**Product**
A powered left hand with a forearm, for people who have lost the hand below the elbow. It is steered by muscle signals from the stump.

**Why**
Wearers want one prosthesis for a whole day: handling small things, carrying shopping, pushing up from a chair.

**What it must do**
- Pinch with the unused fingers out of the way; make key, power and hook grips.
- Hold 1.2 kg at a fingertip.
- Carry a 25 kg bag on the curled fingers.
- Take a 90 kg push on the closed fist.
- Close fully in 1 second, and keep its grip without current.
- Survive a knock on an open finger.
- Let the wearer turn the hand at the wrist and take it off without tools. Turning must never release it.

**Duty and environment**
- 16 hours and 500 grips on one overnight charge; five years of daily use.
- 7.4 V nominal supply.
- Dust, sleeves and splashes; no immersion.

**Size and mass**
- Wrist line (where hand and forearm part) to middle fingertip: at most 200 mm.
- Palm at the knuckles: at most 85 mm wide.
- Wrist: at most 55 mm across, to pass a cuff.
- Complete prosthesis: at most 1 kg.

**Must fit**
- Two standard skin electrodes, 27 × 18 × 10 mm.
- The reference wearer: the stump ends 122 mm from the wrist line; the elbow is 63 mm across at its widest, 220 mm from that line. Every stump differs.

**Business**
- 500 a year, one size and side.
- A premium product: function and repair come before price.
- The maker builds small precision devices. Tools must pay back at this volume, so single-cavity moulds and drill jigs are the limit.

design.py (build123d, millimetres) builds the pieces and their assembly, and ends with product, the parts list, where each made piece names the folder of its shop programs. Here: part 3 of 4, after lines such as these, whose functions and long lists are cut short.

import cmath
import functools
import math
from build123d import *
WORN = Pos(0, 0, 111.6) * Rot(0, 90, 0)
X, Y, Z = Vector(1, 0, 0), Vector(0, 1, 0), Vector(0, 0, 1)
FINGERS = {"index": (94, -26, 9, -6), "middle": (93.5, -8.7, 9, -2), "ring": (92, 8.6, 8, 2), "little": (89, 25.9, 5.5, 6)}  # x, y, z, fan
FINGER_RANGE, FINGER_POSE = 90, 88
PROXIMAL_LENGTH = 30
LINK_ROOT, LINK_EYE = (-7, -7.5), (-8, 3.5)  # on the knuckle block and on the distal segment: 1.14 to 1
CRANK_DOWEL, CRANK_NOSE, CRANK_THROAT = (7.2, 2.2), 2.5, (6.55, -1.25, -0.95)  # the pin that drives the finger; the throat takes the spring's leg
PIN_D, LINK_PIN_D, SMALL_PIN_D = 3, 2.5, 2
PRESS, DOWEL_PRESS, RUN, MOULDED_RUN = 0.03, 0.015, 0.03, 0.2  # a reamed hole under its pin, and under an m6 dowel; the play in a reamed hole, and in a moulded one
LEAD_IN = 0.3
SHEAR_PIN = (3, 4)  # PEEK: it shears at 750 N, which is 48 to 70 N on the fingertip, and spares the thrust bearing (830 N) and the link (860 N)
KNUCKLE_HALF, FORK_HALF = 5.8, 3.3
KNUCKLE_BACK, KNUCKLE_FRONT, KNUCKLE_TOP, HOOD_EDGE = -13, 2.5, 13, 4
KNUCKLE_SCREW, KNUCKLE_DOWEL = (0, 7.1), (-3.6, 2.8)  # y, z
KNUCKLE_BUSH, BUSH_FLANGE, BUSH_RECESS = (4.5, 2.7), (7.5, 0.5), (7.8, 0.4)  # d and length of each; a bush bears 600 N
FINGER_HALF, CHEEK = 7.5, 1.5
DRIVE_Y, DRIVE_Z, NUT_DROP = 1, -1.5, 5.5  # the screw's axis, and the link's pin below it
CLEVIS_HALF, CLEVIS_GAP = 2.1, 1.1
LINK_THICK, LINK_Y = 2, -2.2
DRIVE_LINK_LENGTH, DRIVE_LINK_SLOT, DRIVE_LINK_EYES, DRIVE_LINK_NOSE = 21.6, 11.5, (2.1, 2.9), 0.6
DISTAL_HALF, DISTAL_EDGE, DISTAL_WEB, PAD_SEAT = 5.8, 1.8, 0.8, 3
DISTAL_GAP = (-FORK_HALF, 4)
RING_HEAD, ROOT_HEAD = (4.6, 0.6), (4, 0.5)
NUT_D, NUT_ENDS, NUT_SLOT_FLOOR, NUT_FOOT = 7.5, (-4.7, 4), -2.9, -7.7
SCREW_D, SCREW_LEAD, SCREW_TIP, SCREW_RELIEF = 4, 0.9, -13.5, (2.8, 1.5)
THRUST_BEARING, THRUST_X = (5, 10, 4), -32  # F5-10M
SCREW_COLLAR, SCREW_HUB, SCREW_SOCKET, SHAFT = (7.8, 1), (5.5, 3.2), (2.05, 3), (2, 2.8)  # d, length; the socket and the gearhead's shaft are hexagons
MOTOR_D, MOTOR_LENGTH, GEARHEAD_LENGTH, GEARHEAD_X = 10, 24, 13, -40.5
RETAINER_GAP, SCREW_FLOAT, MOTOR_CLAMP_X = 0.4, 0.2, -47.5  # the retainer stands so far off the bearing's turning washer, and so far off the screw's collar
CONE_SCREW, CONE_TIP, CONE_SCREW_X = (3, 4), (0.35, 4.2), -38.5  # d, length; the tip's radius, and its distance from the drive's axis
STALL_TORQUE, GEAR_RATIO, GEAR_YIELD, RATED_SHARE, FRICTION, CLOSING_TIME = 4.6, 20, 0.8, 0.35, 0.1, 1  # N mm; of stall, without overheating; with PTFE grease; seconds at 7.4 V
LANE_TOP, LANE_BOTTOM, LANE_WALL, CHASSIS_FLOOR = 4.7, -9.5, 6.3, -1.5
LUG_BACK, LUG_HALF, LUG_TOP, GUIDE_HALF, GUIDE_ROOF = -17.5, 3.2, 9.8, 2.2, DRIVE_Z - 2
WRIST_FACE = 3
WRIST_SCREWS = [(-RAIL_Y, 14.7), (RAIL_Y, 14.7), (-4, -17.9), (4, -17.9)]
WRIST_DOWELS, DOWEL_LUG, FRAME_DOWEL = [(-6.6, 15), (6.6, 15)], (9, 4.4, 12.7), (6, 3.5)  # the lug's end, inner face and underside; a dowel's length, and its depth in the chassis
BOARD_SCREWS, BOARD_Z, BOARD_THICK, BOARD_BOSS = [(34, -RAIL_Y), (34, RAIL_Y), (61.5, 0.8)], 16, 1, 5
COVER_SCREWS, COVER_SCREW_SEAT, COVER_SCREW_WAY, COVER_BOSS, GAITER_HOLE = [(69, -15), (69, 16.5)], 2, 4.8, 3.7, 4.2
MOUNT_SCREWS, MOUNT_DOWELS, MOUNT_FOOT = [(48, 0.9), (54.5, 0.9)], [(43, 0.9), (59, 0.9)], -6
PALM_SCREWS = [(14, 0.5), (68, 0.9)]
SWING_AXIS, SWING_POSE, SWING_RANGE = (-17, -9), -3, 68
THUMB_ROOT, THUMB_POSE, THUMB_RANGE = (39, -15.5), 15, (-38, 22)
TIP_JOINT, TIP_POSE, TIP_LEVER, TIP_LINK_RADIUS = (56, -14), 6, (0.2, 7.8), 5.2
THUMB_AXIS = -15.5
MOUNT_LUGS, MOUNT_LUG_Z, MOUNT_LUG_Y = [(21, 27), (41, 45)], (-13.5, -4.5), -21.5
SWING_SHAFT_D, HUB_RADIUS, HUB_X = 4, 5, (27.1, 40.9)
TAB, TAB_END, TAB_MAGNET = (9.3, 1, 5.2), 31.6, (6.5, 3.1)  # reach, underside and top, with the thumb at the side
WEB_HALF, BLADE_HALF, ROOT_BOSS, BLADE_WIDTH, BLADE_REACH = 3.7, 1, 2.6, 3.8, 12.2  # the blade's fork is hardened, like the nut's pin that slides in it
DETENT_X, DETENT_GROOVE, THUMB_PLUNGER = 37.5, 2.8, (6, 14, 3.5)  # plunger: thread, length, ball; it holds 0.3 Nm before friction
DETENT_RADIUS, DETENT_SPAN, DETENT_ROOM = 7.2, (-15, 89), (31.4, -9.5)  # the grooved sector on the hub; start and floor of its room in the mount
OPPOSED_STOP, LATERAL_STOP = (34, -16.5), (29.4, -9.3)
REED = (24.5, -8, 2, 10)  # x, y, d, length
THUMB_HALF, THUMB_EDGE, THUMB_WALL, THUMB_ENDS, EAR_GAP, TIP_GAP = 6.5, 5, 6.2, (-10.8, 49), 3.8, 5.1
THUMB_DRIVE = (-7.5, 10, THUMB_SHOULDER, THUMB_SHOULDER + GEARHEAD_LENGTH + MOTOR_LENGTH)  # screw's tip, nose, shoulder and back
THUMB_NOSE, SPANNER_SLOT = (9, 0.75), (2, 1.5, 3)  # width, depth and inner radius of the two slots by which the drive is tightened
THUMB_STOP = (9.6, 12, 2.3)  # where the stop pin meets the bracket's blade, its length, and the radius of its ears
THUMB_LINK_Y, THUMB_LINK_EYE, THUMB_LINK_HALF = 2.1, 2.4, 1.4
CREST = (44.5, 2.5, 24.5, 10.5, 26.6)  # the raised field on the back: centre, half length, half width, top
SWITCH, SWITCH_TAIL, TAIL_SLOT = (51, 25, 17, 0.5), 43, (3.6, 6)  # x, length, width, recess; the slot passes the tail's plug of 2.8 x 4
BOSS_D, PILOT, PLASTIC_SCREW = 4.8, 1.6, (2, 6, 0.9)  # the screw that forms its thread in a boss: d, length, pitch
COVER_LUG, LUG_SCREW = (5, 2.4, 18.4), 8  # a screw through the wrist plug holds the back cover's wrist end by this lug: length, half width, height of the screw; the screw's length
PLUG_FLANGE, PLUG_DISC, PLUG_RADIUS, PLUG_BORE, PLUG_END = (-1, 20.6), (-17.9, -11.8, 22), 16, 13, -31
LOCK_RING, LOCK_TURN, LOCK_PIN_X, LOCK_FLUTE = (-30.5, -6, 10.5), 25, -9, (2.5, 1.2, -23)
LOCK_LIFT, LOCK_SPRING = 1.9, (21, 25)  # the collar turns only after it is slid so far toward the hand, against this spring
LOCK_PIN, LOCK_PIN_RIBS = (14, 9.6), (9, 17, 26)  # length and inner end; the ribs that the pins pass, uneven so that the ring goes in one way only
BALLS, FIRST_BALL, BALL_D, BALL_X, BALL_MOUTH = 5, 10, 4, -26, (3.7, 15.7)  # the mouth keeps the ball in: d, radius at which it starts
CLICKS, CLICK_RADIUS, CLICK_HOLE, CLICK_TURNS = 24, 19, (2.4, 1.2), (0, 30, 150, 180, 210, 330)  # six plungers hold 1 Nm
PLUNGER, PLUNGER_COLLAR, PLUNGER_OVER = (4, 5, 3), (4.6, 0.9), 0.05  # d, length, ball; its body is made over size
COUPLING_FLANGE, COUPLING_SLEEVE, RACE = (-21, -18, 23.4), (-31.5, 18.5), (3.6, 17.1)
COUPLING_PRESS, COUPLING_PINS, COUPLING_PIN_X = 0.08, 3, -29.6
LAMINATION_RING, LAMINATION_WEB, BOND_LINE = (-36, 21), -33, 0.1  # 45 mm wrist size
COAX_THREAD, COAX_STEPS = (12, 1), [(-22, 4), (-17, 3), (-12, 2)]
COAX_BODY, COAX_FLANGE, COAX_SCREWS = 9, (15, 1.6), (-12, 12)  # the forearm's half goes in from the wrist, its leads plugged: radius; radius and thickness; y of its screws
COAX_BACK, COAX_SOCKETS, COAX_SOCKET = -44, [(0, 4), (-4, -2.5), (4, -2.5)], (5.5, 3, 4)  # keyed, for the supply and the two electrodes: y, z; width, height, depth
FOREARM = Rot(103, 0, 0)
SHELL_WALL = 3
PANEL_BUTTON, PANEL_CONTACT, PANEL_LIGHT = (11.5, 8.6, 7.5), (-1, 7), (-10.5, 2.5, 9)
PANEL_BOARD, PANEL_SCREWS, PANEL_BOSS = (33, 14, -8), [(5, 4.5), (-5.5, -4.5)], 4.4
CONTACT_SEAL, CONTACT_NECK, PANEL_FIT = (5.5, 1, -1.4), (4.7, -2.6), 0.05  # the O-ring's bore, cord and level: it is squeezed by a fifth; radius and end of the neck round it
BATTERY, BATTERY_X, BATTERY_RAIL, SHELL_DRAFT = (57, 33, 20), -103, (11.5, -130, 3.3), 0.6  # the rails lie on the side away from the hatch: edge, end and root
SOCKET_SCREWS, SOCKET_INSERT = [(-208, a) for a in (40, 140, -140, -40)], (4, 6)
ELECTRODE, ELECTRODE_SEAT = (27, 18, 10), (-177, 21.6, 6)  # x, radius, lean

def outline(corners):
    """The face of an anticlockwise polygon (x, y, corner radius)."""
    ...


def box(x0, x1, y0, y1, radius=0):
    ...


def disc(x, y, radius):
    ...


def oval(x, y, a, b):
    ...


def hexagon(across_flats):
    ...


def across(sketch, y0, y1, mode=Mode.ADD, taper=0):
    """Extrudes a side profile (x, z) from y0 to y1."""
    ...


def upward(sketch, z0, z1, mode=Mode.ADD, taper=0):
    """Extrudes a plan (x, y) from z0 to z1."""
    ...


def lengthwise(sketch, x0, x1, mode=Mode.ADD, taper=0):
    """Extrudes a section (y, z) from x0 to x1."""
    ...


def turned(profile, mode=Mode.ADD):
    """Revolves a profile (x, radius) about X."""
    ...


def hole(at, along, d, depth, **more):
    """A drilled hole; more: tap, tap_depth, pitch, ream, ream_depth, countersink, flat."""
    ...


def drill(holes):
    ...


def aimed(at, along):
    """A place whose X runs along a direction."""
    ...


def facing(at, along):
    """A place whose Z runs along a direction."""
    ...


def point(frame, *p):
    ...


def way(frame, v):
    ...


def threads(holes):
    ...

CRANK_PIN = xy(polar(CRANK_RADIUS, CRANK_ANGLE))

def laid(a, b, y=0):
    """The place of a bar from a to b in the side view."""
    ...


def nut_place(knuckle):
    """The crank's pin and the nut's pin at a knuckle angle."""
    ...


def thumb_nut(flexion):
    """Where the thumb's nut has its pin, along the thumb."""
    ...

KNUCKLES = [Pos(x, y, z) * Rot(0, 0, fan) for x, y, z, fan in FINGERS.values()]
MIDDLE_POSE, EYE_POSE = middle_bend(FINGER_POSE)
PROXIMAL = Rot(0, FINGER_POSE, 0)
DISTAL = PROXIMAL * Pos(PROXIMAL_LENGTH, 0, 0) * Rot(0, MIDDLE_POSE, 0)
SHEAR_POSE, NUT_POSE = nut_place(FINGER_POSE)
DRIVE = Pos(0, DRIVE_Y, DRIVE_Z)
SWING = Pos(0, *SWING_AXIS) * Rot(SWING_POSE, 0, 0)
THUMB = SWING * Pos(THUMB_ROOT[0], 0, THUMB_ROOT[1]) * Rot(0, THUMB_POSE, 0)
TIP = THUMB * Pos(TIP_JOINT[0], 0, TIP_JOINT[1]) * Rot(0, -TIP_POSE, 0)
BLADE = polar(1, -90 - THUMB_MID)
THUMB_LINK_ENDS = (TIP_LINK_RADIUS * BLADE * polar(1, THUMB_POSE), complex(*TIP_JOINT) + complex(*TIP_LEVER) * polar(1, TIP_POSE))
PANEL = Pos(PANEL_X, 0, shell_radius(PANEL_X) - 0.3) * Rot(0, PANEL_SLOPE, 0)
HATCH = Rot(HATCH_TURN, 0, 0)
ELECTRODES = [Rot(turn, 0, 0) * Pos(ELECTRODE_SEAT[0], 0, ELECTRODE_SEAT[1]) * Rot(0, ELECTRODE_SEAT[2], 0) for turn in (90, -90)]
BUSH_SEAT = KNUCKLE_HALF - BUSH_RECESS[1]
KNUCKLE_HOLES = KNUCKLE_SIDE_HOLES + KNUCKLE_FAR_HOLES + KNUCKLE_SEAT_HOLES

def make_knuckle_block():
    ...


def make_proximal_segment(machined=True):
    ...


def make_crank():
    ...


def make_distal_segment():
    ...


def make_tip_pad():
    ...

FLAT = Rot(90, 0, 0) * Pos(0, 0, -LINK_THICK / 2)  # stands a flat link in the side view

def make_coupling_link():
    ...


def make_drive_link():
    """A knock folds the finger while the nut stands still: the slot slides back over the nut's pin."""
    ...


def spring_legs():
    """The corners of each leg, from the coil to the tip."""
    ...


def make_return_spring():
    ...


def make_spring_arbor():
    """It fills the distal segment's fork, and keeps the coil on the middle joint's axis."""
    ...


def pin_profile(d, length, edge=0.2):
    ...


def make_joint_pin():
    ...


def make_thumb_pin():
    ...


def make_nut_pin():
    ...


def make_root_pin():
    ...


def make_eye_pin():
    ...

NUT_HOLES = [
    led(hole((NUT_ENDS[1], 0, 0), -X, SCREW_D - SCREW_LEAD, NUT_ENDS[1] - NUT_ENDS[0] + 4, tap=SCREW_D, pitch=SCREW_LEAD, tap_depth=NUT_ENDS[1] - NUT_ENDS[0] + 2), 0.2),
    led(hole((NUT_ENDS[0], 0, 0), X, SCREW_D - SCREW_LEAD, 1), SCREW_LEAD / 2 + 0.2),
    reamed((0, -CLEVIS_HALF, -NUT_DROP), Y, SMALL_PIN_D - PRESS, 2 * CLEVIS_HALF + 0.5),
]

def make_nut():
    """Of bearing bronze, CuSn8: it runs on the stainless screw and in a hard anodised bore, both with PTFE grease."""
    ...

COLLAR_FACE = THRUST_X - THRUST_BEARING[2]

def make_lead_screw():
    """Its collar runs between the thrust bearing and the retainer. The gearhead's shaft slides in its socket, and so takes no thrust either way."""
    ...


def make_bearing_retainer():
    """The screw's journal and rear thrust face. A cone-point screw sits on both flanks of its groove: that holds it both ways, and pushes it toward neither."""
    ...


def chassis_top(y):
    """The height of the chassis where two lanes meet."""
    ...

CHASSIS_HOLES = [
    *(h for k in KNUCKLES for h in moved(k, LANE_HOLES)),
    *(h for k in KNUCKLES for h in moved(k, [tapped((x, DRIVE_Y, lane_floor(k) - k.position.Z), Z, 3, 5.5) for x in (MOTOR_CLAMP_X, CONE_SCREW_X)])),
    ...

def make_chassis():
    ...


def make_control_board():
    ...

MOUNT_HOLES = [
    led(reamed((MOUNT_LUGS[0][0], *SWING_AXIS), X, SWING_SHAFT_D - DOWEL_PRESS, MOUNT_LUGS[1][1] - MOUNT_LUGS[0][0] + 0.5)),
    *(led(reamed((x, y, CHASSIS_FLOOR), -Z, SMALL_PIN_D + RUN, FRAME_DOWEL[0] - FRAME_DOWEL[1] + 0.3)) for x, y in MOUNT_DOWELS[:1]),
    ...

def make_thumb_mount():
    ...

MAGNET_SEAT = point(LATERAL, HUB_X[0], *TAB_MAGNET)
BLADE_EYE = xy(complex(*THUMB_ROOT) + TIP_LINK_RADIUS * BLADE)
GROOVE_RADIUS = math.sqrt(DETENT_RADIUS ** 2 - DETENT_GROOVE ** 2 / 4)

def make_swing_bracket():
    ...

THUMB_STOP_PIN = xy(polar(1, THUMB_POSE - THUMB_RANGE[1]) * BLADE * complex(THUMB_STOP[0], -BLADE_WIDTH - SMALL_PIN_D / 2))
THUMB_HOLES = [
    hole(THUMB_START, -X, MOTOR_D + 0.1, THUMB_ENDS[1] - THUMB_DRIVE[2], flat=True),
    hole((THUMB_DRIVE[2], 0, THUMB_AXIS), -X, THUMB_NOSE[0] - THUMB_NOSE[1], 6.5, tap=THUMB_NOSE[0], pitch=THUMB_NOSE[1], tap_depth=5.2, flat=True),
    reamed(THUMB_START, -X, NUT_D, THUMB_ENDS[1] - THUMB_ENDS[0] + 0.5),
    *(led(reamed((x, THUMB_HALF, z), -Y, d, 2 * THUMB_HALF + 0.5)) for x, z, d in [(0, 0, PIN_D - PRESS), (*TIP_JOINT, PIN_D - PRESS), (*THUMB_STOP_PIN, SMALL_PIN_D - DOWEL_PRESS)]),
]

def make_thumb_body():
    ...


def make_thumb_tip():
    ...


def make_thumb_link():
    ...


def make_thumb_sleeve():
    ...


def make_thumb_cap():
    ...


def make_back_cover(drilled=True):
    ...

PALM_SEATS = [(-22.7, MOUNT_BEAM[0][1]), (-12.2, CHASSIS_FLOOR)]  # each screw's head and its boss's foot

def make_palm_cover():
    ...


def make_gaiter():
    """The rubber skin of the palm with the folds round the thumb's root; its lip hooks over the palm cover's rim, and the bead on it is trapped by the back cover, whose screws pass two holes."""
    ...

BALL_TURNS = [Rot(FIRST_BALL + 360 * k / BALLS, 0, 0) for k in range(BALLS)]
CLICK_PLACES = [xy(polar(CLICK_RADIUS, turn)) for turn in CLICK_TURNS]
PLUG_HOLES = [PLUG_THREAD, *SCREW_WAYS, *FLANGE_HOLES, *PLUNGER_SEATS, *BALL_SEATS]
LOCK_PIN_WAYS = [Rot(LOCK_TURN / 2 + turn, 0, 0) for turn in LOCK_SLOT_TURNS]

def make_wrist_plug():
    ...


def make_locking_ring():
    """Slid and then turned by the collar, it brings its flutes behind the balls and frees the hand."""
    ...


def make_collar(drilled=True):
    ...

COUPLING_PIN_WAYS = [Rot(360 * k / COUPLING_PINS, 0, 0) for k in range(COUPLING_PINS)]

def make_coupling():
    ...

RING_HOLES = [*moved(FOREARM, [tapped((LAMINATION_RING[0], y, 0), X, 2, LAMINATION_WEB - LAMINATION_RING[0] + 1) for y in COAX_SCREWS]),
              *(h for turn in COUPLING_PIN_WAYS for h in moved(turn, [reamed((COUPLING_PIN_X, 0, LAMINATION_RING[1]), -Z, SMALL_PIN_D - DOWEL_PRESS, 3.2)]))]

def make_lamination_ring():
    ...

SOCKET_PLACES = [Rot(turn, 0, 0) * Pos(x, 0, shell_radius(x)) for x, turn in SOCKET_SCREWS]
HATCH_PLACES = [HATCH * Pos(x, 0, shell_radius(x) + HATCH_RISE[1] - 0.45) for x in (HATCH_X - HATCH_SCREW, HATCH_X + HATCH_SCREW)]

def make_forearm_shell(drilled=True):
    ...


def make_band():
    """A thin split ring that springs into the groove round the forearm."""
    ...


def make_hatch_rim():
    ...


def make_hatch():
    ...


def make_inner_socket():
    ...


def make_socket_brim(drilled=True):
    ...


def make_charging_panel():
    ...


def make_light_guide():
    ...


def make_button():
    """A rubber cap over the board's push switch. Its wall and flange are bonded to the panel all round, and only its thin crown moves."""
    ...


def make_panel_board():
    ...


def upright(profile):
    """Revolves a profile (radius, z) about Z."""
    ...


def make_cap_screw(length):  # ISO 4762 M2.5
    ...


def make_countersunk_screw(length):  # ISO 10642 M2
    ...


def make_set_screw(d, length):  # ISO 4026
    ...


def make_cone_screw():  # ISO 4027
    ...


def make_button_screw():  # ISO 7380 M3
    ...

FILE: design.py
def make_pan_screw(d, length):  # ISO 7045, and its thread-forming kin
    with BuildPart() as part:
        upright([(0, -length), (0.38 * d, -length), (d / 2, 0.12 * d - length), (d / 2, 0), (d, 0), (d, 0.36 * d), (0.6 * d, 0.8 * d), (0, 0.8 * d)])
        for turn in (0, 90):
            upward(Rot(0, 0, turn) * box(-1, 1, -0.25, 0.25), 0.6, d, Mode.SUBTRACT)
    return part.part


def make_dowel(length, d=SMALL_PIN_D, edge=0.2):  # ISO 2338 and ISO 8734
    with BuildPart() as part:
        upright([(r, x) for x, r in pin_profile(d, length, edge)])
    return part.part


def make_ring(bore, outside, width):
    with BuildPart() as part:
        upright([(bore / 2, 0), (outside / 2, 0), (outside / 2, width), (bore / 2, width)])
    return part.part


def make_insert():
    d, length = SOCKET_INSERT
    with BuildPart() as part:
        upright([(1.5, -length), (d / 2, -length), (d / 2, 0), (1.5, 0)])
    return part.part


def make_ball(d):
    with BuildPart() as part:
        Sphere(d / 2)
    return part.part


def make_magnet():
    with BuildPart() as part:
        upward(disc(0, 0, 1.5), 0, 1)
    return part.part


def make_knuckle_bush():
    """Its flange bears on z = 0."""
    (d, length), (flange, thick), bore = KNUCKLE_BUSH, BUSH_FLANGE, (PIN_D + RUN) / 2
    r, end = (d + PRESS) / 2, thick - length
    with BuildPart() as part:
        upright([(bore, end), (r - LEAD_IN, end), (r, end + LEAD_IN), (r, 0), (flange / 2, 0), (flange / 2, thick), (bore, thick)])
    return part.part


def make_gearmotor():
    joint, back, r = GEARHEAD_X - GEARHEAD_LENGTH, GEARHEAD_X - GEARHEAD_LENGTH - MOTOR_LENGTH, MOTOR_D / 2
    with BuildPart() as part:
        turned([(GEARHEAD_X - 3, 0), (GEARHEAD_X - 3, 0.6 * SHAFT[0] + 0.02), (GEARHEAD_X, 0.6 * SHAFT[0] + 0.02), (GEARHEAD_X, r), (joint + 0.3, r), (joint, r - 0.3), (joint - 0.3, r), (back + 0.5, r), (back, r - 0.5), (back, 0)])
    return part.part


def make_gearmotor_shaft():
    flats, length = SHAFT
    with BuildPart() as part:
        lengthwise(disc(0, 0, 0.6 * flats), GEARHEAD_X - 2.95, GEARHEAD_X)
        lengthwise(hexagon(flats), GEARHEAD_X, GEARHEAD_X + length)
    return part.part


def make_thumb_drive():
    _, nose, shoulder, back = THUMB_DRIVE
    with BuildPart() as part:
        turned([(nose + 3, 0), (nose + 3, SCREW_D / 2 + 0.02), (nose, SCREW_D / 2 + 0.02), (nose, THUMB_NOSE[0] / 2), (shoulder, THUMB_NOSE[0] / 2), (shoulder, MOTOR_D / 2), (back - 0.5, MOTOR_D / 2), (back, MOTOR_D / 2 - 0.5), (back, 0)])
        width, depth, inner = SPANNER_SLOT
        for side in (1, -1):
            upward(box(back - depth, back, -width / 2, width / 2), side * inner, side * MOTOR_D, Mode.SUBTRACT)
    return part.part


def make_thumb_screw():
    with BuildPart() as part:
        lengthwise(disc(0, 0, SCREW_D / 2), THUMB_DRIVE[0], THUMB_DRIVE[1] + 2.95)
    return part.part


def make_plunger():
    """The case of a ball plunger that is pressed in up to its collar, mouth at z = 0."""
    (d, length, ball), (collar, thick) = PLUNGER, PLUNGER_COLLAR
    body = (d + PLUNGER_OVER) / 2
    with BuildPart() as part:
        upright([(0, -length), (body - 0.3, -length), (body, 0.3 - length), (body, -thick), (collar / 2, -thick), (collar / 2, 0), (0, 0)])
        upward(disc(0, 0, ball / 2 + RUN), -ball - 0.2, 0, Mode.SUBTRACT)
    return part.part


def make_thumb_plunger():
    """The case of a threaded ball plunger, key end at z = 0."""
    d, length, ball = THUMB_PLUNGER
    with BuildPart() as part:
        add(make_set_screw(d, length))
        upward(disc(0, 0, ball / 2 + RUN), -length, ball + 0.2 - length, Mode.SUBTRACT)
    return part.part


def make_reed_switch():
    with BuildPart() as part:
        across(box(-REED[2] / 2, REED[2] / 2, 0, REED[2], 0.4), 0, REED[3])
    return part.part


def make_membrane_switch():
    _, length, width, depth = SWITCH
    with BuildPart() as part:
        upward(oval(0, 0, length / 2, width / 2), 0, depth + 0.3)
        upward(oval(0, 0, length / 2 - 1.2, width / 2 - 1.2), depth, 2, Mode.SUBTRACT)
        for turn in (0, 50, 130):
            upward(Rot(0, 0, turn) * box(-8.3 - 3.3 * (turn == 0), 8.3 + 3.3 * (turn == 0), -0.4, 0.4), 0.2, depth + 0.3)
        upright([(0, 0.2), (5.5, 0.2), (5.5, depth + 0.3), (4.5, depth + 0.3), (4.3, depth + 0.1), (3, depth + 0.7), (0, depth + 1)])
    return part.part


def coax_steps(more):
    starts = [LAMINATION_WEB, *(x + more for x, _ in COAX_STEPS)]
    return [p for start, (x, r) in zip(starts, COAX_STEPS) for p in ((start, r + more), (x + more, r + more))]


def make_coaxial_plug():
    flange, face = COAX_FLANGE[0], LAMINATION_WEB + COAX_FLANGE[1]
    with BuildPart() as part:
        turned([(COAX_BACK, 0), (COAX_BACK, COAX_BODY), (LAMINATION_WEB, COAX_BODY), (LAMINATION_WEB, flange), (face, flange), (face, COAX_STEPS[0][1]), *coax_steps(0)[1:], (COAX_STEPS[-1][0], 0)])
        drill([hole((face, y, 0), -X, 2.2, COAX_FLANGE[1], countersink=4.5) for y in COAX_SCREWS])
        wide, high, depth = COAX_SOCKET
        keyed = outline([(-wide / 2, -high / 2, 0), (wide / 2, -high / 2, 0), (wide / 2, high / 2, 1.2), (-wide / 2, high / 2, 1.2)])
        for y, z in COAX_SOCKETS:
            lengthwise(Pos(y, z) * keyed, COAX_BACK, COAX_BACK + depth, Mode.SUBTRACT)
    return part.part


def make_coaxial_socket():
    face, r, mouth = PLUG_FLANGE[0], COAX_THREAD[0] / 2, -27
    with BuildPart() as part:
        turned([(mouth, COAX_STEPS[0][1] + 0.04), *coax_steps(0.04)[1:], (COAX_STEPS[-1][0] + 0.04, 0), (WRIST_FACE, 0), (WRIST_FACE, r), (face, r), (face, r + 1.5), (face - 3, r + 1.5), (face - 3, r - 0.5), (mouth, r - 0.5)])
    return part.part


def make_battery():
    length, width, thick = BATTERY
    with BuildPart() as part:
        for z in (-thick / 2, 0):
            lengthwise(box(-width / 2, width / 2, z, z + thick / 2, 2), -length / 2, length / 2)
    return part.part


def make_electrode():
    length, width, thick = ELECTRODE
    with BuildPart() as part:
        upward(box(-length / 2, length / 2, -width / 2, width / 2, 3), 0, thick)
        for x in (-9, 0, 9):
            upward(box(x - 2, x + 2, -6, 6, 1), -0.6, 0)
    return part.part


def make_charging_contact():
    r, floor, (bore, cord, level) = PANEL_CONTACT[1] / 2, PANEL_BOARD[2] + BOARD_THICK, CONTACT_SEAL
    groove = [(radius, level + side * 0.65 * cord) for side in (-1, 1) for radius in (bore / 2, r)[::side]]
    with BuildPart() as part:
        upright([(0, floor), (r - 1, floor), (r - 1, -2.5), (r, -2.5), *groove, (r, 0), (1.8, 0), (1.8, -0.8), (0.9, -0.8), (0.9, -0.2), (0, -0.2)])
    return part.part


def make_contact_seal():
    bore, cord, _ = CONTACT_SEAL
    with BuildPart() as part:
        Torus((bore + cord) / 2, cord / 2)
    return part.part


# ---------------------------------------------------------------- the product

if __name__ == "__main__":
    hand, arm = WORN, WORN * FOREARM
    fingers = [hand * k for k in KNUCKLES]
    swing, thumb, tip, panel = hand * SWING, hand * THUMB, hand * TIP, arm * PANEL
    root = complex(*LINK_ROOT)
    thumb_axis = thumb * Pos(0, 0, THUMB_AXIS)
    thumb_nut_place = thumb_axis * Pos(thumb_nut(0), 0, 0) * Rot(180, 0, 0)
    bush_places = [f * facing((0, side * BUSH_SEAT, 0), Y * side) for f in fingers for side in (-1, 1)]
    thrust_places = [f * DRIVE * facing((COLLAR_FACE, 0, 0), X) for f in fingers]
    click_places = [hand * Pos(COUPLING_FLANGE[1] + math.sqrt(PLUNGER[2] ** 2 - CLICK_HOLE[0] ** 2) / 2, y, z) for y, z in CLICK_PLACES]
    clicks = range(1, len(click_places) + 1)
    hub_face = hand * Pos(DETENT_X, SWING_AXIS[0] + DETENT_RADIUS, SWING_AXIS[1])
    detent_place = hub_face * Pos(0, GROOVE_RADIUS - DETENT_RADIUS + math.sqrt(THUMB_PLUNGER[2] ** 2 - DETENT_GROOVE ** 2) / 2, 0)
    lean = math.radians(SWING_POSE)
    web_face = SWING_AXIS[0] + WEB_HALF / math.cos(lean) - (OPPOSED_STOP[1] - SWING_AXIS[1] + 0.95) * math.tan(lean)

    knuckle_block, proximal_segment, crank, distal_segment, tip_pad = make_knuckle_block(), make_proximal_segment(), make_crank(), make_distal_segment(), make_tip_pad()
    coupling_link, drive_link, return_spring, nut, lead_screw = make_coupling_link(), make_drive_link(), make_return_spring(), make_nut(), make_lead_screw()
    joint_pin, thumb_pin, nut_pin, root_pin, eye_pin = make_joint_pin(), make_thumb_pin(), make_nut_pin(), make_root_pin(), make_eye_pin()
    retainer, gearmotor, gearmotor_shaft, plunger, electrode = make_bearing_retainer(), make_gearmotor(), make_gearmotor_shaft(), make_plunger(), make_electrode()
    knuckle_bush, spring_arbor, shear_pin = make_knuckle_bush(), make_spring_arbor(), make_dowel(SHEAR_PIN[1], SHEAR_PIN[0], 0.1)
    bore, outside, height = THRUST_BEARING
    thrust_outer, thrust_inner = make_ring(bore + 0.2, outside, height / 2), make_ring(bore, outside - 0.2, height / 2 - 0.02)
    short_screw, long_screw, motor_screw, cone_screw = make_cap_screw(8), make_cap_screw(10), make_set_screw(3, 3), make_cone_screw()
    board_screw, boss_screw, flush_screw, insert = make_pan_screw(2, 4), make_pan_screw(*PLASTIC_SCREW[:2]), make_countersunk_screw(5), make_insert()
    hatch_screw, socket_screw, wrist_ball, detent_ball = make_countersunk_screw(PLASTIC_SCREW[1]), make_button_screw(), make_ball(BALL_D), make_ball(PLUNGER[2])
    frame_dowel, knuckle_dowel, lock_pin, coupling_pin = make_dowel(FRAME_DOWEL[0]), make_dowel(6), make_dowel(LOCK_PIN[0]), make_dowel(4)

    assembly = Compound(children=[
        arm * make_forearm_shell(),  # Forearm shell-1
        arm * make_inner_socket(),  # Inner socket-1
        arm * make_socket_brim(),  # Socket brim-1
        arm * make_band(),  # Band-1
        arm * HATCH * make_hatch_rim(),  # Hatch rim-1
        arm * HATCH * make_hatch(),  # Hatch-1
        *[arm * p * hatch_screw for p in HATCH_PLACES],  # Hatch screw
        *[arm * p * socket_screw for p in SOCKET_PLACES],  # Socket screw
        *[arm * p * Pos(0, 0, -SHELL_WALL - 0.08) * insert for p in SOCKET_PLACES],  # Socket insert
        *[arm * p * electrode for p in ELECTRODES],  # Electrode
        arm * Pos(BATTERY_X, 0, 0) * Rot(0, SHELL_DRAFT, 0) * make_battery(),  # Battery-1
        panel * make_charging_panel(),  # Charging panel-1
        panel * make_button(),  # Button-1
        panel * Pos(0, 0, -3.3) * make_light_guide(),  # Light guide-1
        panel * Pos(PANEL_CONTACT[0], 0, 0) * make_charging_contact(),  # Charging contact-1
        panel * Pos(PANEL_CONTACT[0], 0, CONTACT_SEAL[2]) * make_contact_seal(),  # Contact seal-1
        panel * Pos(0, 0, PANEL_BOARD[2]) * make_panel_board(),  # Panel board-1
        *[panel * facing((x, y, PANEL_BOARD[2]), -Z) * boss_screw for x, y in PANEL_SCREWS],  # Panel screw
        hand * make_lamination_ring(),  # Lamination ring-1
        hand * make_coupling(),  # Coupling-1
        *[hand * turn * Pos(COUPLING_PIN_X, 0, LAMINATION_RING[1] - 4.1) * coupling_pin for turn in COUPLING_PIN_WAYS],  # Coupling pin
        arm * make_coaxial_plug(),  # Coaxial plug-1
        *[arm * facing((LAMINATION_WEB + COAX_FLANGE[1], y, 0), X) * flush_screw for y in COAX_SCREWS],  # Connector screw
        hand * make_coaxial_socket(),  # Coaxial socket-1
        hand * make_wrist_plug(),  # Wrist plug-1
        hand * make_locking_ring(),  # Locking ring-1
        hand * facing((LOCK_RING[1], 0, 0), X) * make_ring(*LOCK_SPRING, PLUG_FLANGE[0] - LOCK_RING[1]),  # Lock spring-1
        hand * make_collar(),  # Collar-1
        *[hand * turn * Pos(LOCK_PIN_X, 0, LOCK_PIN[1]) * lock_pin for turn in LOCK_PIN_WAYS],  # Lock pin
        *[hand * turn * Pos(BALL_X, 0, PLUG_BORE + BALL_D / 2) * wrist_ball for turn in BALL_TURNS],  # Wrist ball
        *[hand * facing((PLUG_DISC[0], y, z), -X) * plunger for y, z in CLICK_PLACES],  # Plunger
        *[p * detent_ball for p in click_places],  # Plunger ball
        hand * make_chassis(),  # Chassis-1
        hand * Pos(0, 0, BOARD_Z) * make_control_board(),  # Control board-1
        *[hand * Pos(x, y, BOARD_Z + BOARD_THICK) * board_screw for x, y in BOARD_SCREWS],  # Board screw
        hand * make_back_cover(),  # Back cover-1
        hand * Pos(SWITCH[0], CREST[1], CREST[4] - SWITCH[3]) * make_membrane_switch(),  # Membrane switch-1
        *[hand * facing((x, y, chassis_top(y) - COVER_SCREW_SEAT), -Z) * boss_screw for x, y in COVER_SCREWS],  # Cover screw
        hand * facing((PLUG_FLANGE[0], 0, COVER_LUG[2]), -X) * make_pan_screw(PLASTIC_SCREW[0], LUG_SCREW),  # Lug screw-1
        hand * make_palm_cover(),  # Palm cover-1
        hand * facing((*PALM_SCREWS[0], PALM_SEATS[0][0]), -Z) * flush_screw,  # Heel screw-1
        hand * facing((*PALM_SCREWS[1], PALM_SEATS[1][0]), -Z) * make_countersunk_screw(16),  # Palm screw-1
        hand * make_gaiter(),  # Gaiter-1
        *[f * knuckle_block for f in fingers],  # Knuckle block
        *[f * facing((LUG_BACK, *KNUCKLE_SCREW), -X) * short_screw for f in fingers],  # Frame screw
        *[hand * facing((PLUG_FLANGE[0], y, z), -X) * short_screw for y, z in WRIST_SCREWS],  # Frame screw
        *[f * facing((KNUCKLE_BACK - 3.8, *KNUCKLE_DOWEL), X) * knuckle_dowel for f in fingers],  # Knuckle dowel
        *[hand * facing((x, y, CHASSIS_FLOOR + FRAME_DOWEL[1]), -Z) * frame_dowel for x, y in MOUNT_DOWELS],  # Frame dowel
        *[hand * facing((WRIST_FACE + FRAME_DOWEL[1], y, z), -X) * frame_dowel for y, z in WRIST_DOWELS],  # Frame dowel
        *[p * knuckle_bush for p in bush_places],  # Knuckle bush
        *[f * PROXIMAL * proximal_segment for f in fingers],  # Proximal segment
        *[f * PROXIMAL * crank for f in fingers],  # Crank
        *[f * PROXIMAL * aimed((x, -FINGER_HALF, z), Y) * joint_pin for x, z in [(0, 0), (PROXIMAL_LENGTH, 0), CRANK_DOWEL] for f in fingers],  # Joint pin
        *[f * PROXIMAL * facing((CRANK_PIN[0], DRIVE_Y - SHEAR_PIN[1] / 2, CRANK_PIN[1]), Y) * shear_pin for f in fingers],  # Shear pin
        *[f * PROXIMAL * Pos(PROXIMAL_LENGTH, 0, 0) * return_spring for f in fingers],  # Return spring
        *[f * PROXIMAL * aimed((PROXIMAL_LENGTH, DISTAL_GAP[1] - 0.1, 0), -Y) * spring_arbor for f in fingers],  # Spring arbor
        *[f * DISTAL * distal_segment for f in fingers],  # Distal segment
        *[f * DISTAL * tip_pad for f in fingers],  # Tip pad
        *[f * laid(root, EYE_POSE, LINK_Y) * FLAT * coupling_link for f in fingers],  # Coupling link
        *[f * aimed((LINK_ROOT[0], -KNUCKLE_HALF - 0.05, LINK_ROOT[1]), Y) * root_pin for f in fingers],  # Root pin
        *[f * aimed((EYE_POSE.real, RING_HEAD[1] - DISTAL_HALF, EYE_POSE.imag), Y) * eye_pin for f in fingers],  # Eye pin
        *[f * laid(NUT_POSE, SHEAR_POSE, DRIVE_Y) * FLAT * drive_link for f in fingers],  # Drive link
        *[f * DRIVE * Pos(NUT_POSE.real, 0, 0) * nut for f in fingers],  # Nut
        *[f * DRIVE * aimed((NUT_POSE.real, -CLEVIS_HALF, -NUT_DROP), Y) * nut_pin for f in fingers],  # Nut pin
        *[f * DRIVE * lead_screw for f in fingers],  # Lead screw
        *[f * DRIVE * facing((CONE_SCREW_X, 0, -CONE_TIP[1] - CONE_SCREW[1]), -Z) * cone_screw for f in fingers],  # Retainer screw
        *[p * Pos(0, 0, height / 2) * thrust_outer for p in thrust_places],  # Thrust bearing outer
        *[p * thrust_inner for p in thrust_places],  # Thrust bearing inner
        *[f * DRIVE * retainer for f in fingers],  # Bearing retainer
        *[f * DRIVE * gearmotor for f in fingers],  # Gearmotor
        *[f * DRIVE * gearmotor_shaft for f in fingers],  # Gearmotor shaft
        *[f * DRIVE * facing((MOTOR_CLAMP_X, 0, -MOTOR_D / 2 - 3), -Z) * motor_screw for f in fingers],  # Motor screw
        hand * make_thumb_mount(),  # Thumb mount-1
        *[hand * facing((x, y, MOUNT_FOOT), -Z) * long_screw for x, y in MOUNT_SCREWS],  # Mount screw
        hand * facing((OPPOSED_STOP[0], web_face + 8, OPPOSED_STOP[1]), Y) * make_set_screw(2.5, 8),  # Opposed stop-1
        hand * facing((*LATERAL_STOP, SWING_AXIS[1] + TAB[1] - 10), -Z) * make_set_screw(2.5, 10),  # Lateral stop-1
        hub_face * facing((0, THUMB_PLUNGER[1] + 0.1, 0), Y) * make_thumb_plunger(),  # Thumb plunger-1
        detent_place * make_ball(THUMB_PLUNGER[2]),  # Thumb plunger ball-1
        hand * Pos(*REED[:2], MOUNT_LUG_Z[1]) * make_reed_switch(),  # Reed switch-1
        hand * facing((MOUNT_LUGS[0][0], *SWING_AXIS), X) * make_dowel(MOUNT_LUGS[1][1] - MOUNT_LUGS[0][0], SWING_SHAFT_D, LEAD_IN),  # Swing shaft-1
        swing * make_swing_bracket(),  # Swing bracket-1
        swing * facing(MAGNET_SEAT, X) * make_magnet(),  # Magnet-1
        thumb * make_thumb_body(),  # Thumb body-1
        thumb * facing((THUMB_STOP_PIN[0], -THUMB_STOP[1] / 2, THUMB_STOP_PIN[1]), Y) * make_dowel(THUMB_STOP[1]),  # Thumb stop-1

        thumb * make_thumb_sleeve(),  # Thumb sleeve-1
        thumb_axis * make_thumb_drive(),  # Thumb drive-1
        thumb_axis * make_thumb_screw(),  # Thumb drive screw-1
        thumb_nut_place * nut,  # Nut-5
        thumb_nut_place * aimed((0, -CLEVIS_HALF, -NUT_DROP), Y) * nut_pin,  # Nut pin-5
        *[thumb * aimed((x, -THUMB_HALF, z), Y) * thumb_pin for x, z in [(0, 0), TIP_JOINT]],  # Thumb pin
        thumb * laid(*THUMB_LINK_ENDS, THUMB_LINK_Y) * FLAT * make_thumb_link(),  # Thumb link-1
        *[thumb * aimed((p.real, THUMB_LINK_Y + LINK_THICK / 2 + 0.05, p.imag), -Y) * root_pin for p in THUMB_LINK_ENDS],  # Root pin
        tip * make_thumb_tip(),  # Thumb tip-1
        tip * make_thumb_cap(),  # Thumb cap-1
    ])

    def made(material, finish, **more):
        return dict(material=material, finish=finish, **more)

    def male(d, pitch, start, end):
        return [{"male": True, "d": d, "pitch": pitch, "from": [start, 0, 0], "to": [end, 0, 0]}]

    def put(frame, direction, travel, *copies, **more):
        return {"put": list(copies), "from": way(frame, direction), "travel": travel, **more}

    def hinge(name, on, moves, frame, at, axis, **more):
        return {"name": name, "type": "hinge", "on": on, "moves": moves, "at": point(frame, at), "axis": way(frame, axis), **more}

    def slide(name, on, moves, frame, axis, **more):
        return {"name": name, "type": "slide", "on": on, "moves": moves, "at": frame.position, "axis": way(frame, axis), **more}

    def copies(name, *numbers):
        return [f"{name}-{n}" for n in numbers]

    BLACK, RUBBER, BRIGHT, ANODISED, STEEL = "#26221f plastic", "black rubber", "aluminium", "#1c1b1b anodised", "stainless steel"
    made_pieces = {
        "Forearm shell": made("ASA", "#2e2927 plastic"),
        "Inner socket": made("PETG", BLACK),
        "Socket brim": made("TPU", BLACK),
        "Band": made("resin", "#d5d5d0 paint", flexible=True),
        "Hatch rim": made("resin", "#d5d5d0 paint"),
        "Hatch": made("ASA", "#2e2927 plastic"),
        "Charging panel": made("PC-ABS", "#352d2b plastic"),
        "Button": made("rubber EPDM", "#45312e plastic"),
        "Light guide": made("acrylic", "#1c1a1a plastic"),
        "Panel board": made("FR4", "green plastic"),
        "Lamination ring": made("aluminium 6061-T6", BRIGHT, threads=threads(RING_HOLES)),
        "Coupling": made("stainless steel 303", STEEL),
        "Wrist plug": made("aluminium 7075-T6", ANODISED, threads=threads(PLUG_HOLES)),
        "Locking ring": made("stainless steel 303", STEEL),
        "Collar": made("PA6-GF30", BLACK),
        "Chassis": made("aluminium 6061-T6", "#55534c anodised", threads=threads(CHASSIS_HOLES)),
        "Control board": made("FR4", "green plastic"),
        "Back cover": made("PC-ABS", BLACK),
        "Palm cover": made("PC-ABS", BLACK),
        "Gaiter": made("silicone", RUBBER, flexible=True),
        "Knuckle block": made("aluminium 6061-T6", BRIGHT, threads=threads(KNUCKLE_HOLES)),
        "Proximal segment": made("stainless steel 316", STEEL),
        "Crank": made("aluminium 6061-T6", ANODISED),
        "Distal segment": made("PA6-GF30", BLACK),
        "Tip pad": made("silicone", RUBBER),
        "Coupling link": made("stainless steel 304", STEEL),
        "Drive link": made("stainless steel 304", STEEL),
        "Return spring": made("stainless spring steel 301", STEEL),
        "Spring arbor": made("acetal (POM)", BLACK),
        "Joint pin": made("stainless steel 420", STEEL),
        "Root pin": made("stainless steel 420", STEEL),
        "Eye pin": made("stainless steel 303", STEEL),
        "Nut": made("phosphor bronze", "bronze", threads=threads(NUT_HOLES)),
        "Nut pin": made("stainless steel 420", STEEL),
        "Lead screw": made("stainless steel 303", STEEL, threads=male(SCREW_D, SCREW_LEAD, SCREW_TIP, THRUST_X + SCREW_RELIEF[1])),
        "Bearing retainer": made("phosphor bronze", "bronze"),
        "Thumb mount": made("aluminium 6061-T6", BRIGHT, threads=threads(MOUNT_HOLES)),
        "Swing bracket": made("stainless steel 420", STEEL),
        "Thumb body": made("aluminium 6061-T6", ANODISED, threads=threads(THUMB_HOLES)),
        "Thumb sleeve": made("PC-ABS", BLACK),
        "Thumb pin": made("stainless steel 420", STEEL),
        "Thumb link": made("stainless steel 304", STEEL),
        "Thumb tip": made("aluminium 6061-T6", ANODISED),
        "Thumb cap": made("silicone", RUBBER),
    }
    GEARMOTOR = f"DC gearmotor 6 V 1 A: coreless motor 10 x 24, 4.6 mNm, with encoder, {GEAR_RATIO}:1 planetary gearhead and hexagon shaft"
    LINEAR_DRIVE = f"linear drive 6 V 1 A, case 10 x 41: coreless motor 10 x 24, 4.6 mNm, with encoder, {GEAR_RATIO}:1 planetary gearhead, four-point bearing for 300 N and lead screw {SCREW_D} x {SCREW_LEAD}"
    BALL_THRUST = "thrust ball bearing F5-10M, 5 x 10 x 4, static rating 830 N"
    BALL_PLUNGER = "spring plunger 4 x 5 with collar and a 3 mm ball, 4.8 to 8.5 N"
    SCREW_PLUNGER = "spring plunger M6 x 14 with thread lock and a 3.5 mm ball, 28 to 40 N"
    BOSS_SCREW = {"bought": "thread-forming screw for plastics 2 x 6, pan head", "finish": STEEL, "grams": 0.2,
                  "threads": [{"male": True, "d": PLASTIC_SCREW[0], "pitch": -PLASTIC_SCREW[2], "from": [0, 0, 0], "to": [0, 0, -PLASTIC_SCREW[1]]}]}
    bought_pieces = {
        "Socket insert": {"bought": "INSERT M3x6"},
        "Hatch screw": {**BOSS_SCREW, "bought": "thread-forming screw for plastics 2 x 6, countersunk", "finish": "blackened steel", "threads": [{**BOSS_SCREW["threads"][0], "from": [0, 0, -1.3]}]},
        "Socket screw": {"bought": "ISO7380 M3x8"},
        "Electrode": {"bought": "myoelectric electrode 27 x 18 x 10, 5 to 19 V", "finish": "grey plastic", "grams": 4.4},
        "Battery": {"bought": "lithium-polymer battery 7.4 V 1150 mAh, two cells 57 x 33 x 10, with protection and thermistor", "finish": "blue plastic", "grams": 68},
        "Charging contact": {"bought": "magnetic charging receptacle, potted, two poles, 7 mm, 2 A", "finish": STEEL, "grams": 1},
        "Contact seal": {"bought": "ORING 5.5x1"},
        "Panel screw": BOSS_SCREW,
        "Coaxial plug": {"bought": "coaxial wrist plug with flange, four poles, 5 A, with three keyed sockets", "finish": "brass", "grams": 9},
        "Connector screw": {"bought": "ISO10642 M2x5"},
        "Coaxial socket": {"bought": "coaxial wrist socket with four sliding contacts, 5 A", "finish": BLACK, "grams": 5, "threads": male(*COAX_THREAD, PLUG_FLANGE[0], WRIST_FACE)},
        "Lock spring": {"bought": "stainless crest-to-crest wave spring 25 x 21, free length 10, solid length 2, 4 N/mm", "finish": STEEL, "grams": 1.2},
        "Coupling pin": {"bought": "ISO2338 2x4"},
        "Lock pin": {"bought": "hardened dowel pin 2 x 14, m6", "finish": "blackened steel", "grams": 0.3},  # ISO 8734
        "Thumb stop": {"bought": "hardened stainless dowel pin 2 x 12, m6", "material": "stainless steel 420", "finish": STEEL, "grams": 0.3},
        "Swing shaft": {"bought": "hardened stainless dowel pin 4 x 24, m6", "material": "stainless steel 420", "finish": STEEL, "grams": 2.3},
        "Wrist ball": {"bought": "BALL 4"},
        "Plunger": {"bought": BALL_PLUNGER, "finish": STEEL, "grams": 0.3},
        "Plunger ball": {"bought": BALL_PLUNGER, "finish": STEEL, "grams": 0.1},
        "Board screw": {"bought": "ISO7045 M2x4"},
        "Membrane switch": {"bought": "membrane switch 25 x 17, self-adhesive", "finish": "#1b1a19 plastic", "grams": 0.4},
        "Cover screw": BOSS_SCREW,
        "Lug screw": {**BOSS_SCREW, "bought": "thread-forming screw for plastics 2 x 8, pan head", "threads": [{**BOSS_SCREW["threads"][0], "to": [0, 0, -LUG_SCREW]}]},
        "Heel screw": {"bought": "ISO10642 M2x5"},
        "Palm screw": {"bought": "ISO10642 M2x16"},
        "Frame screw": {"bought": "ISO4762 M2.5x8"},
        "Knuckle dowel": {"bought": "ISO2338 2x6"},
        "Frame dowel": {"bought": "ISO2338 2x6"},
        "Knuckle bush": {"bought": "flanged polymer plain bearing 3 x 4.5 x 2.7, flange 7.5 x 0.5, 80 MPa", "finish": "dark grey plastic", "grams": 0.06},
        "Shear pin": {"bought": "PEEK dowel pin 3 x 4", "finish": "#c9b790 plastic", "grams": 0.04},
        "Retainer screw": {"bought": "cone-point set screw M3 x 4, ISO 4027", "finish": STEEL, "grams": 0.1, "threads": [{"male": True, "d": CONE_SCREW[0], "pitch": 0.5, "from": [0, 0, 0], "to": [0, 0, -CONE_SCREW[1]]}]},
        "Thrust bearing outer": {"bought": BALL_THRUST, "finish": STEEL, "grams": 0.6},
        "Thrust bearing inner": {"bought": BALL_THRUST, "finish": STEEL, "grams": 0.6},
        "Gearmotor": {"bought": GEARMOTOR, "finish": STEEL, "grams": 17},
        "Gearmotor shaft": {"bought": GEARMOTOR, "finish": STEEL, "grams": 0.2},
        "Motor screw": {"bought": "ISO4026 M3x3"},
        "Mount screw": {"bought": "ISO4762 M2.5x10"},
        "Opposed stop": {"bought": "ISO4026 M2.5x8"},
        "Lateral stop": {"bought": "ISO4026 M2.5x10"},
        "Thumb plunger": {"bought": SCREW_PLUNGER, "finish": STEEL, "grams": 1.6, "threads": [{"male": True, "d": THUMB_PLUNGER[0], "pitch": 1, "from": [0, 0, 0], "to": [0, 0, -THUMB_PLUNGER[1]]}]},
        "Thumb plunger ball": {"bought": SCREW_PLUNGER, "finish": STEEL, "grams": 0.2},
        "Reed switch": {"bought": "reed switch 2 x 10", "finish": BLACK, "grams": 0.1},
        "Magnet": {"bought": "MAGNET 3x1"},
        "Thumb drive": {"bought": LINEAR_DRIVE, "finish": STEEL, "grams": 19, "threads": male(*THUMB_NOSE, *THUMB_DRIVE[1:3])},
        "Thumb drive screw": {"bought": LINEAR_DRIVE, "finish": STEEL, "grams": 2, "threads": male(SCREW_D, SCREW_LEAD, *THUMB_DRIVE[:2])},
    }

    pitch_radius = (SCREW_D - 0.65 * SCREW_LEAD) / 2
    lead_angle, friction_angle = math.atan(SCREW_LEAD / math.tau / pitch_radius), math.atan(FRICTION / math.cos(math.radians(30)))
    nut_drag = 2 * FRICTION * NUT_DROP / (NUT_ENDS[1] - NUT_ENDS[0])
    thrust = STALL_TORQUE * GEAR_RATIO * GEAR_YIELD / pitch_radius / math.tan(lead_angle + friction_angle) / (1 + nut_drag)  # 190 N at stall: 12 to 13 N at the fingertip at both ends of the stroke, 18 in the middle
    open_hand, shut_hand = -FINGER_POSE, FINGER_RANGE - FINGER_POSE
    bodies = {
        "forearm": ["Forearm shell-1"],
        "hand": ["Wrist plug-1", "Coaxial socket-1", "Chassis-1", "Control board-1", "Back cover-1", "Membrane switch-1", "Palm cover-1", "Heel screw-1", "Palm screw-1", "Gaiter-1", "Thumb mount-1",
                 "Opposed stop-1", "Lateral stop-1", "Reed switch-1", "Swing shaft-1", "Thumb plunger-1", *copies("Wrist ball", *range(1, BALLS + 1)), *copies("Plunger", *clicks), *copies("Board screw", 1, 2, 3),
                 *copies("Cover screw", 1, 2), "Lug screw-1", *copies("Mount screw", 1, 2), *copies("Frame screw", *range(1, 9)), *copies("Frame dowel", 1, 2, 3, 4), "Lock spring-1"],
        "collar": ["Collar-1", "Locking ring-1", *copies("Lock pin", 1, 2, 3)],
        "thumb bracket": ["Swing bracket-1", "Magnet-1", "Root pin-5"],
        "thumb": ["Thumb body-1", "Thumb sleeve-1", "Thumb drive-1", "Thumb stop-1", *copies("Thumb pin", 1, 2)],
        "thumb tip": ["Thumb tip-1", "Thumb cap-1", "Root pin-6"],
        "thumb link": ["Thumb link-1"],
        "thumb nut": ["Nut-5", "Nut pin-5"],
        "thumb screw": ["Thumb drive screw-1"],
        "detent ball": ["Thumb plunger ball-1"],
        **{f"click ball {n}": [f"Plunger ball-{n}"] for n in clicks},
    }
    # Screws and set screws in metal, and the thumb drive's nose, are put in with thread lock.
    # The five lead screws, and the nuts' bores and guides, get synthetic PTFE grease, NLGI 2, before the nuts are run on, and again at the yearly service.
    joins = [
        ["Lamination ring-1", "Forearm shell-1", "glue"], ["Coupling-1", "Lamination ring-1", "press"], *([p, "Lamination ring-1", "press"] for p in copies("Coupling pin", 1, 2, 3)),
        ["Band-1", "Forearm shell-1", "glue"], ["Hatch rim-1", "Forearm shell-1", "glue"], ["Charging panel-1", "Forearm shell-1", "glue"], ["Button-1", "Charging panel-1", "glue"],
        ["Light guide-1", "Charging panel-1", "glue"], ["Charging contact-1", "Panel board-1", "solder"], *([e, "Inner socket-1", "glue"] for e in copies("Electrode", 1, 2)),
        ["Battery-1", "Forearm shell-1", "glue"],  # stretch-release tape on the two rails; its tabs are pulled from the elbow end for a new battery
        *([i, "Inner socket-1", "press"] for i in copies("Socket insert", 1, 2, 3, 4)),  # pressed in hot, so that the plastic flows round their knurls
        *([p, "Locking ring-1", "press"] for p in copies("Lock pin", 1, 2, 3)), *([p, "Wrist plug-1", "press"] for p in copies("Plunger", *clicks)),
        ["Membrane switch-1", "Back cover-1", "glue"], ["Gaiter-1", "Palm cover-1", "snap"], ["Reed switch-1", "Thumb mount-1", "glue"], ["Swing shaft-1", "Thumb mount-1", "press"],
        ["Magnet-1", "Swing bracket-1", "glue"], ["Root pin-5", "Swing bracket-1", "press"], ["Root pin-6", "Thumb tip-1", "press"], ["Thumb sleeve-1", "Thumb body-1", "glue"],
        *([p, "Thumb body-1", "press"] for p in copies("Thumb pin", 1, 2)), ["Thumb cap-1", "Thumb tip-1", "snap"], ["Nut pin-5", "Nut-5", "press"],
        ["Thumb stop-1", "Thumb body-1", "press"], *([p, "Chassis-1", "press"] for p in copies("Frame dowel", 1, 2, 3, 4)),
    ]
    joints = [
        hinge("wrist", "forearm", "hand", hand, (BALL_X, 0, 0), X, holds_by=["Plunger ball-1", "Coupling-1"]),
        {**hinge("collar", "hand", "collar", hand, (LOCK_PIN_X, 0, 0), X, range={"slide": [0, LOCK_LIFT], "turn": [-LOCK_TURN, 0]}, after={"collar.slide": LOCK_LIFT}, holds_by=["Lock pin-1", "Wrist plug-1"]), "type": "turn-slide"},
        hinge("thumb swing", "hand", "thumb bracket", swing, (sum(HUB_X) / 2, 0, 0), X, range=[-SWING_RANGE, 0], holds_by=["Thumb plunger ball-1", "Swing bracket-1"]),
        hinge("thumb", "thumb bracket", "thumb", thumb, (0, 0, 0), -Y, range=THUMB_RANGE, after={name: open_hand for name in FINGERS}),
        hinge("thumb tip", "thumb", "thumb tip", tip, (0, 0, 0), -Y),
        hinge("thumb link", "thumb bracket", "thumb link", swing, (BLADE_EYE[0], THUMB_LINK_Y, BLADE_EYE[1]), -Y),
        slide("thumb nut", "thumb", "thumb nut", thumb_nut_place, X, range=[thumb_nut(a) - thumb_nut(0) for a in THUMB_RANGE[::-1]]),
        hinge("thumb screw", "thumb", "thumb screw", thumb_axis, (THUMB_DRIVE[1], 0, 0), X),
        slide("detent", "hand", "detent ball", detent_place, Y, range=[0, 0.95]),
        *(slide(f"click {n}", "hand", f"click ball {n}", p, X, range=[0, 0.7]) for n, p in enumerate(click_places, 1)),
    ]
    loops = [
        {"between": ["thumb link", "thumb tip"], "at": point(tip, TIP_LEVER[0], THUMB_LINK_Y, TIP_LEVER[1]), "axis": way(tip, Y)},
        {"between": ["thumb bracket", "thumb nut"], "type": "slot", "at": point(thumb_nut_place, 0, 0, -NUT_DROP), "axis": way(swing, Y), "along": way(swing, Vector(BLADE.real, 0, BLADE.imag))},
    ]
    couples = [{"follows": "thumb screw", "drive": "thumb nut", "ratio": -360 / SCREW_LEAD, "between": ["Thumb drive screw-1", "Nut-5"]}]
    thumb_arm = -(THUMB_AXIS + NUT_DROP)
    finger_arm = abs((SHEAR_POSE.conjugate() * NUT_POSE).imag) / DRIVE_LINK_LENGTH  # the crank's lever in the fist, where a load on the fingertip asks most
    drives = [{"joint": "thumb", "by": ["Thumb drive-1", "Thumb drive screw-1"], "rated": round(RATED_SHARE * thrust * thumb_arm / 1000, 2), "peak": round(thrust * thumb_arm / 1000, 2), "speed": round((THUMB_RANGE[1] - THUMB_RANGE[0]) / CLOSING_TIME)}]
    springs = [{"copy": "Lock spring-1", "from": ["collar", point(hand, LOCK_RING[1], 0, 0)], "to": ["hand", point(hand, PLUG_FLANGE[0], 0, 0)]}]
    fist_stops, drive_groups, finger_groups, drives_in, fingers_on = [], [], [], [], []

    for n, (name, f) in enumerate(zip(FINGERS, fingers), 1):
        (block, proximal, distal, link, pull, the_nut, screw, motor, shaft, the_crank, spring, pad, shear, eye, link_root, nut_cross, arbor, key, set_screw, outer, inner, spacer, grub, bolt) = (f"{piece}-{n}" for piece in (
            "Knuckle block", "Proximal segment", "Distal segment", "Coupling link", "Drive link", "Nut", "Lead screw", "Gearmotor", "Gearmotor shaft", "Crank", "Return spring", "Tip pad", "Shear pin",
            "Eye pin", "Root pin", "Nut pin", "Spring arbor", "Knuckle dowel", "Retainer screw", "Thrust bearing outer", "Thrust bearing inner", "Bearing retainer", "Motor screw", "Frame screw"))
        pins, bushes = copies("Joint pin", n, n + 4, n + 8), copies("Knuckle bush", 2 * n - 1, 2 * n)
        bodies["hand"] += [block, motor, key, outer, spacer, grub, set_screw, *bushes]
        bodies |= {f"{name} proximal": [proximal, the_crank, shear, spring, arbor, *pins], f"{name} distal": [distal, pad], f"{name} link": [link, link_root, eye],
                   f"{name} nut": [the_nut, nut_cross], f"drive link {name}": [pull], f"{name} screw": [screw, shaft, inner]}
        joins += [[a, b, "press"] for a, b in [*((b, block) for b in bushes), *((p, proximal) for p in pins), (shear, the_crank), (link_root, link), (eye, link), (nut_cross, the_nut), (key, "Chassis-1")]]
        joins += [[pad, distal, "snap"]]
        joints += [
            hinge(name, "hand", f"{name} proximal", f, (0, 0, 0), Y, range=[open_hand, shut_hand], after={"thumb": THUMB_RANGE[0]}),
            hinge(f"{name} middle joint", f"{name} proximal", f"{name} distal", f * DISTAL, (0, 0, 0), Y),
            hinge(f"{name} link", "hand", f"{name} link", f, (LINK_ROOT[0], -FORK_HALF, LINK_ROOT[1]), Y),
            slide(f"{name} nut", "hand", f"{name} nut", f * DRIVE * Pos(NUT_POSE.real, 0, 0), X, range=[(nut_place(a)[1] - NUT_POSE).real for a in (FINGER_RANGE, 0)]),
            hinge(f"drive link {name}", f"{name} nut", f"drive link {name}", f, (NUT_POSE.real, DRIVE_Y, NUT_POSE.imag), Y),
            hinge(f"{name} screw", "hand", f"{name} screw", f * DRIVE, (THRUST_X - THRUST_BEARING[2] / 2, 0, 0), X),
        ]
        loops += [{"between": [f"{name} link", f"{name} distal"], "at": point(f, EYE_POSE.real, LINK_Y, EYE_POSE.imag), "axis": way(f, Y)},
                  {"between": [f"drive link {name}", f"{name} proximal"], "at": point(f, SHEAR_POSE.real, DRIVE_Y, SHEAR_POSE.imag), "axis": way(f, Y)}]
        couples += [{"follows": f"{name} screw", "drive": f"{name} nut", "ratio": -360 / SCREW_LEAD, "between": [screw, the_nut]}]
        drives += [{"joint": name, "by": [motor, shaft], "rated": round(RATED_SHARE * thrust * finger_arm / 1000, 2), "peak": round(thrust * finger_arm / 1000, 2), "speed": round(FINGER_RANGE / CLOSING_TIME)}]
        springs += [{"copy": spring, **{end: [f"{name} {body}", point(f * PROXIMAL * Pos(PROXIMAL_LENGTH, 0, 0), leg[-1])] for end, body, leg in zip(("from", "to"), ("proximal", "distal"), spring_legs())}}]
        fist_stops += [{"joint": name, "at": shut_hand, "between": [pins[2], block]}]
        drive_groups += [{"group": f"{name} spindle", "steps": [{"put": [screw]}, put(f, -X, 6, spacer), put(f, X, 25, outer, inner)]}]
        finger_groups += [
            {"group": f"{name} crank", "steps": [{"put": [the_crank]}, put(f, -X, 12, pull), put(f, Y, 8, shear), put(f, Z, 10, the_nut), put(f, Y, 8, nut_cross)]},
            {"group": f"{name} coil", "steps": [{"put": [spring]}, put(f, Y, 8, arbor)]},
            {"group": f"{name} tip", "steps": [{"put": [distal]}, put(f * DISTAL, -Z, 5, pad)]},
            {"group": f"{name} finger", "steps": [
                {"put": [block]}, put(f, -Y, 6, bushes[0]), put(f, Y, 6, bushes[1]), put(f, -Z, 25, f"@{name} crank"), put(f, -Z, 12, link), put(f, -Y, 8, link_root),
                put(f, X, 22, proximal), put(f, -Y, 18, pins[0]), put(f, -Y, 18, pins[2]), put(f, -Z, 35, f"@{name} coil"), put(f, -Z, 18, f"@{name} tip"), put(f, -Y, 18, pins[1]), put(f, -Y, 14, eye)]},
        ]
        drives_in += [put(f, -X, 70, f"@{name} spindle"), put(f, -Z, 8, set_screw), put(f, -X, 70, motor, shaft), put(f, -Z, 8, grub), put(f, X, 8, key)]
        # The test rig runs each motor by its lead, and so draws the finger's nut onto the screw
        fingers_on += [put(f, X, 28, f"@{name} finger"), put(f, -X, 10, bolt)]

    order = [
        *drive_groups, *finger_groups,
        {"group": "bracket", "steps": [{"put": ["Swing bracket-1"]}, put(swing, -X, 4, "Magnet-1"), put(swing, Y, 6, "Thumb link-1"), put(swing, Y, 8, "Root pin-5")]},
        {"group": "thumb nut", "steps": [{"put": ["Nut-5"]}, put(thumb, Y, 8, "Nut pin-5")]},
        {"group": "thumb", "steps": [
            {"put": ["Thumb body-1"]}, put(thumb, X, 65, "Thumb drive-1", "Thumb drive screw-1"), put(thumb, -X, 14, "@thumb nut"), put(swing, Vector(-BLADE.real, 0, -BLADE.imag), 22, "@bracket"),
            put(thumb, Y, 16, "Thumb pin-1"), put(thumb, Y, 16, "Thumb stop-1"), put(thumb, X, 40, "Thumb sleeve-1"), put(thumb, X, 12, "Thumb tip-1"), put(thumb, Y, 16, "Thumb pin-2"), put(thumb, Y, 10, "Root pin-6"), put(tip, X, 25, "Thumb cap-1")]},
        {"group": "mount", "steps": [{"put": ["Thumb mount-1"]}, put(hand, Y, 20, "Thumb plunger-1", "Thumb plunger ball-1"), put(hand, Y, 12, "Opposed stop-1"), put(hand, -Z, 14, "Lateral stop-1"), put(hand, Z, 6, "Reed switch-1")]},
        {"group": "wrist", "steps": [
            {"put": ["Wrist plug-1"]}, *(put(hand, -X, 20, f"Plunger-{n}", f"Plunger ball-{n}") for n in clicks),
            *({"put": [f"Wrist ball-{n}"], "path": [way(hand * turn, Z * -6), way(hand, X * -10)]} for n, turn in enumerate(BALL_TURNS, 1)), put(hand, -X, 36, "Coaxial socket-1"), put(hand, -X, 33, "Lock spring-1"), put(hand, -X, 28, "Locking ring-1"),
            put(hand, X, 24, "Collar-1"), *(put(hand * turn, Z, 17, f"Lock pin-{n}") for n, turn in enumerate(LOCK_PIN_WAYS, 1))]},
        {"group": "cover", "steps": [{"put": ["Back cover-1"]}, put(hand, Z, 5, "Membrane switch-1")]},
        # Motors, reed switch, thumb and wrist are plugged in while the board lies open; the switch's lead is long enough to be plugged with the cover held beside the hand
        {"group": "hand", "steps": [
            {"put": ["Chassis-1"]}, *drives_in, put(hand, -Z, 6, *copies("Frame dowel", 1, 2)), put(hand, -X, 6, *copies("Frame dowel", 3, 4)), put(hand, -Z, 15, "@mount"), put(hand, -Z, 12, *copies("Mount screw", 1, 2)),
            put(hand, -Z, 30, "Palm cover-1"), put(hand, -Z, 8, "Heel screw-1"), put(hand, -Z, 18, "Palm screw-1"), *fingers_on, put(hand, Z, 12, "Control board-1"), put(hand, Z, 8, *copies("Board screw", 1, 2, 3)),
            {"put": ["@thumb"], "path": [way(hand, Y * -3.5), way(hand, Z * -30)]}, put(hand, -X, 52, "Swing shaft-1"), put(hand, -X, 12, "@wrist"), put(hand, -X, 42, *copies("Frame screw", 5, 6, 7, 8)),
            {"put": ["Gaiter-1"], "along": "Thumb sleeve-1"}, put(hand, Z, 30, "@cover"),
            *({"put": [f"Cover screw-{n}"], "path": [way(hand, Z * (-18.7 - chassis_top(y))), way(hand, Vector(-16, 0, -2))]} for n, (_, y) in enumerate(COVER_SCREWS, 1)), put(hand, -X, 42, "Lug screw-1")]},
        {"group": "ring", "steps": [{"put": ["Lamination ring-1"]}, put(hand, X, 14, "Coupling-1"), *(put(hand * turn, Z, 6, f"Coupling pin-{n}") for n, turn in enumerate(COUPLING_PIN_WAYS, 1))]},
        {"group": "panel board", "steps": [{"put": ["Panel board-1"]}, put(panel, Z, 5, "Charging contact-1"), put(panel, Z, 4, "Contact seal-1")]},
        {"group": "panel", "steps": [{"put": ["Charging panel-1"]}, put(panel, -Z, 8, "Button-1"), put(panel, Z, 6, "Light guide-1"), put(panel, -Z, 8, "@panel board"), put(panel, -Z, 6, *copies("Panel screw", 1, 2))]},
        {"group": "socket", "steps": [{"put": ["Inner socket-1"]}, put(hand, -X, 40, "Socket brim-1"), *(put(arm * p, Z, 12, f"Electrode-{n}") for n, p in enumerate(ELECTRODES, 1)), *(put(arm * p, Z, 8, f"Socket insert-{n}") for n, p in enumerate(SOCKET_PLACES, 1))]},
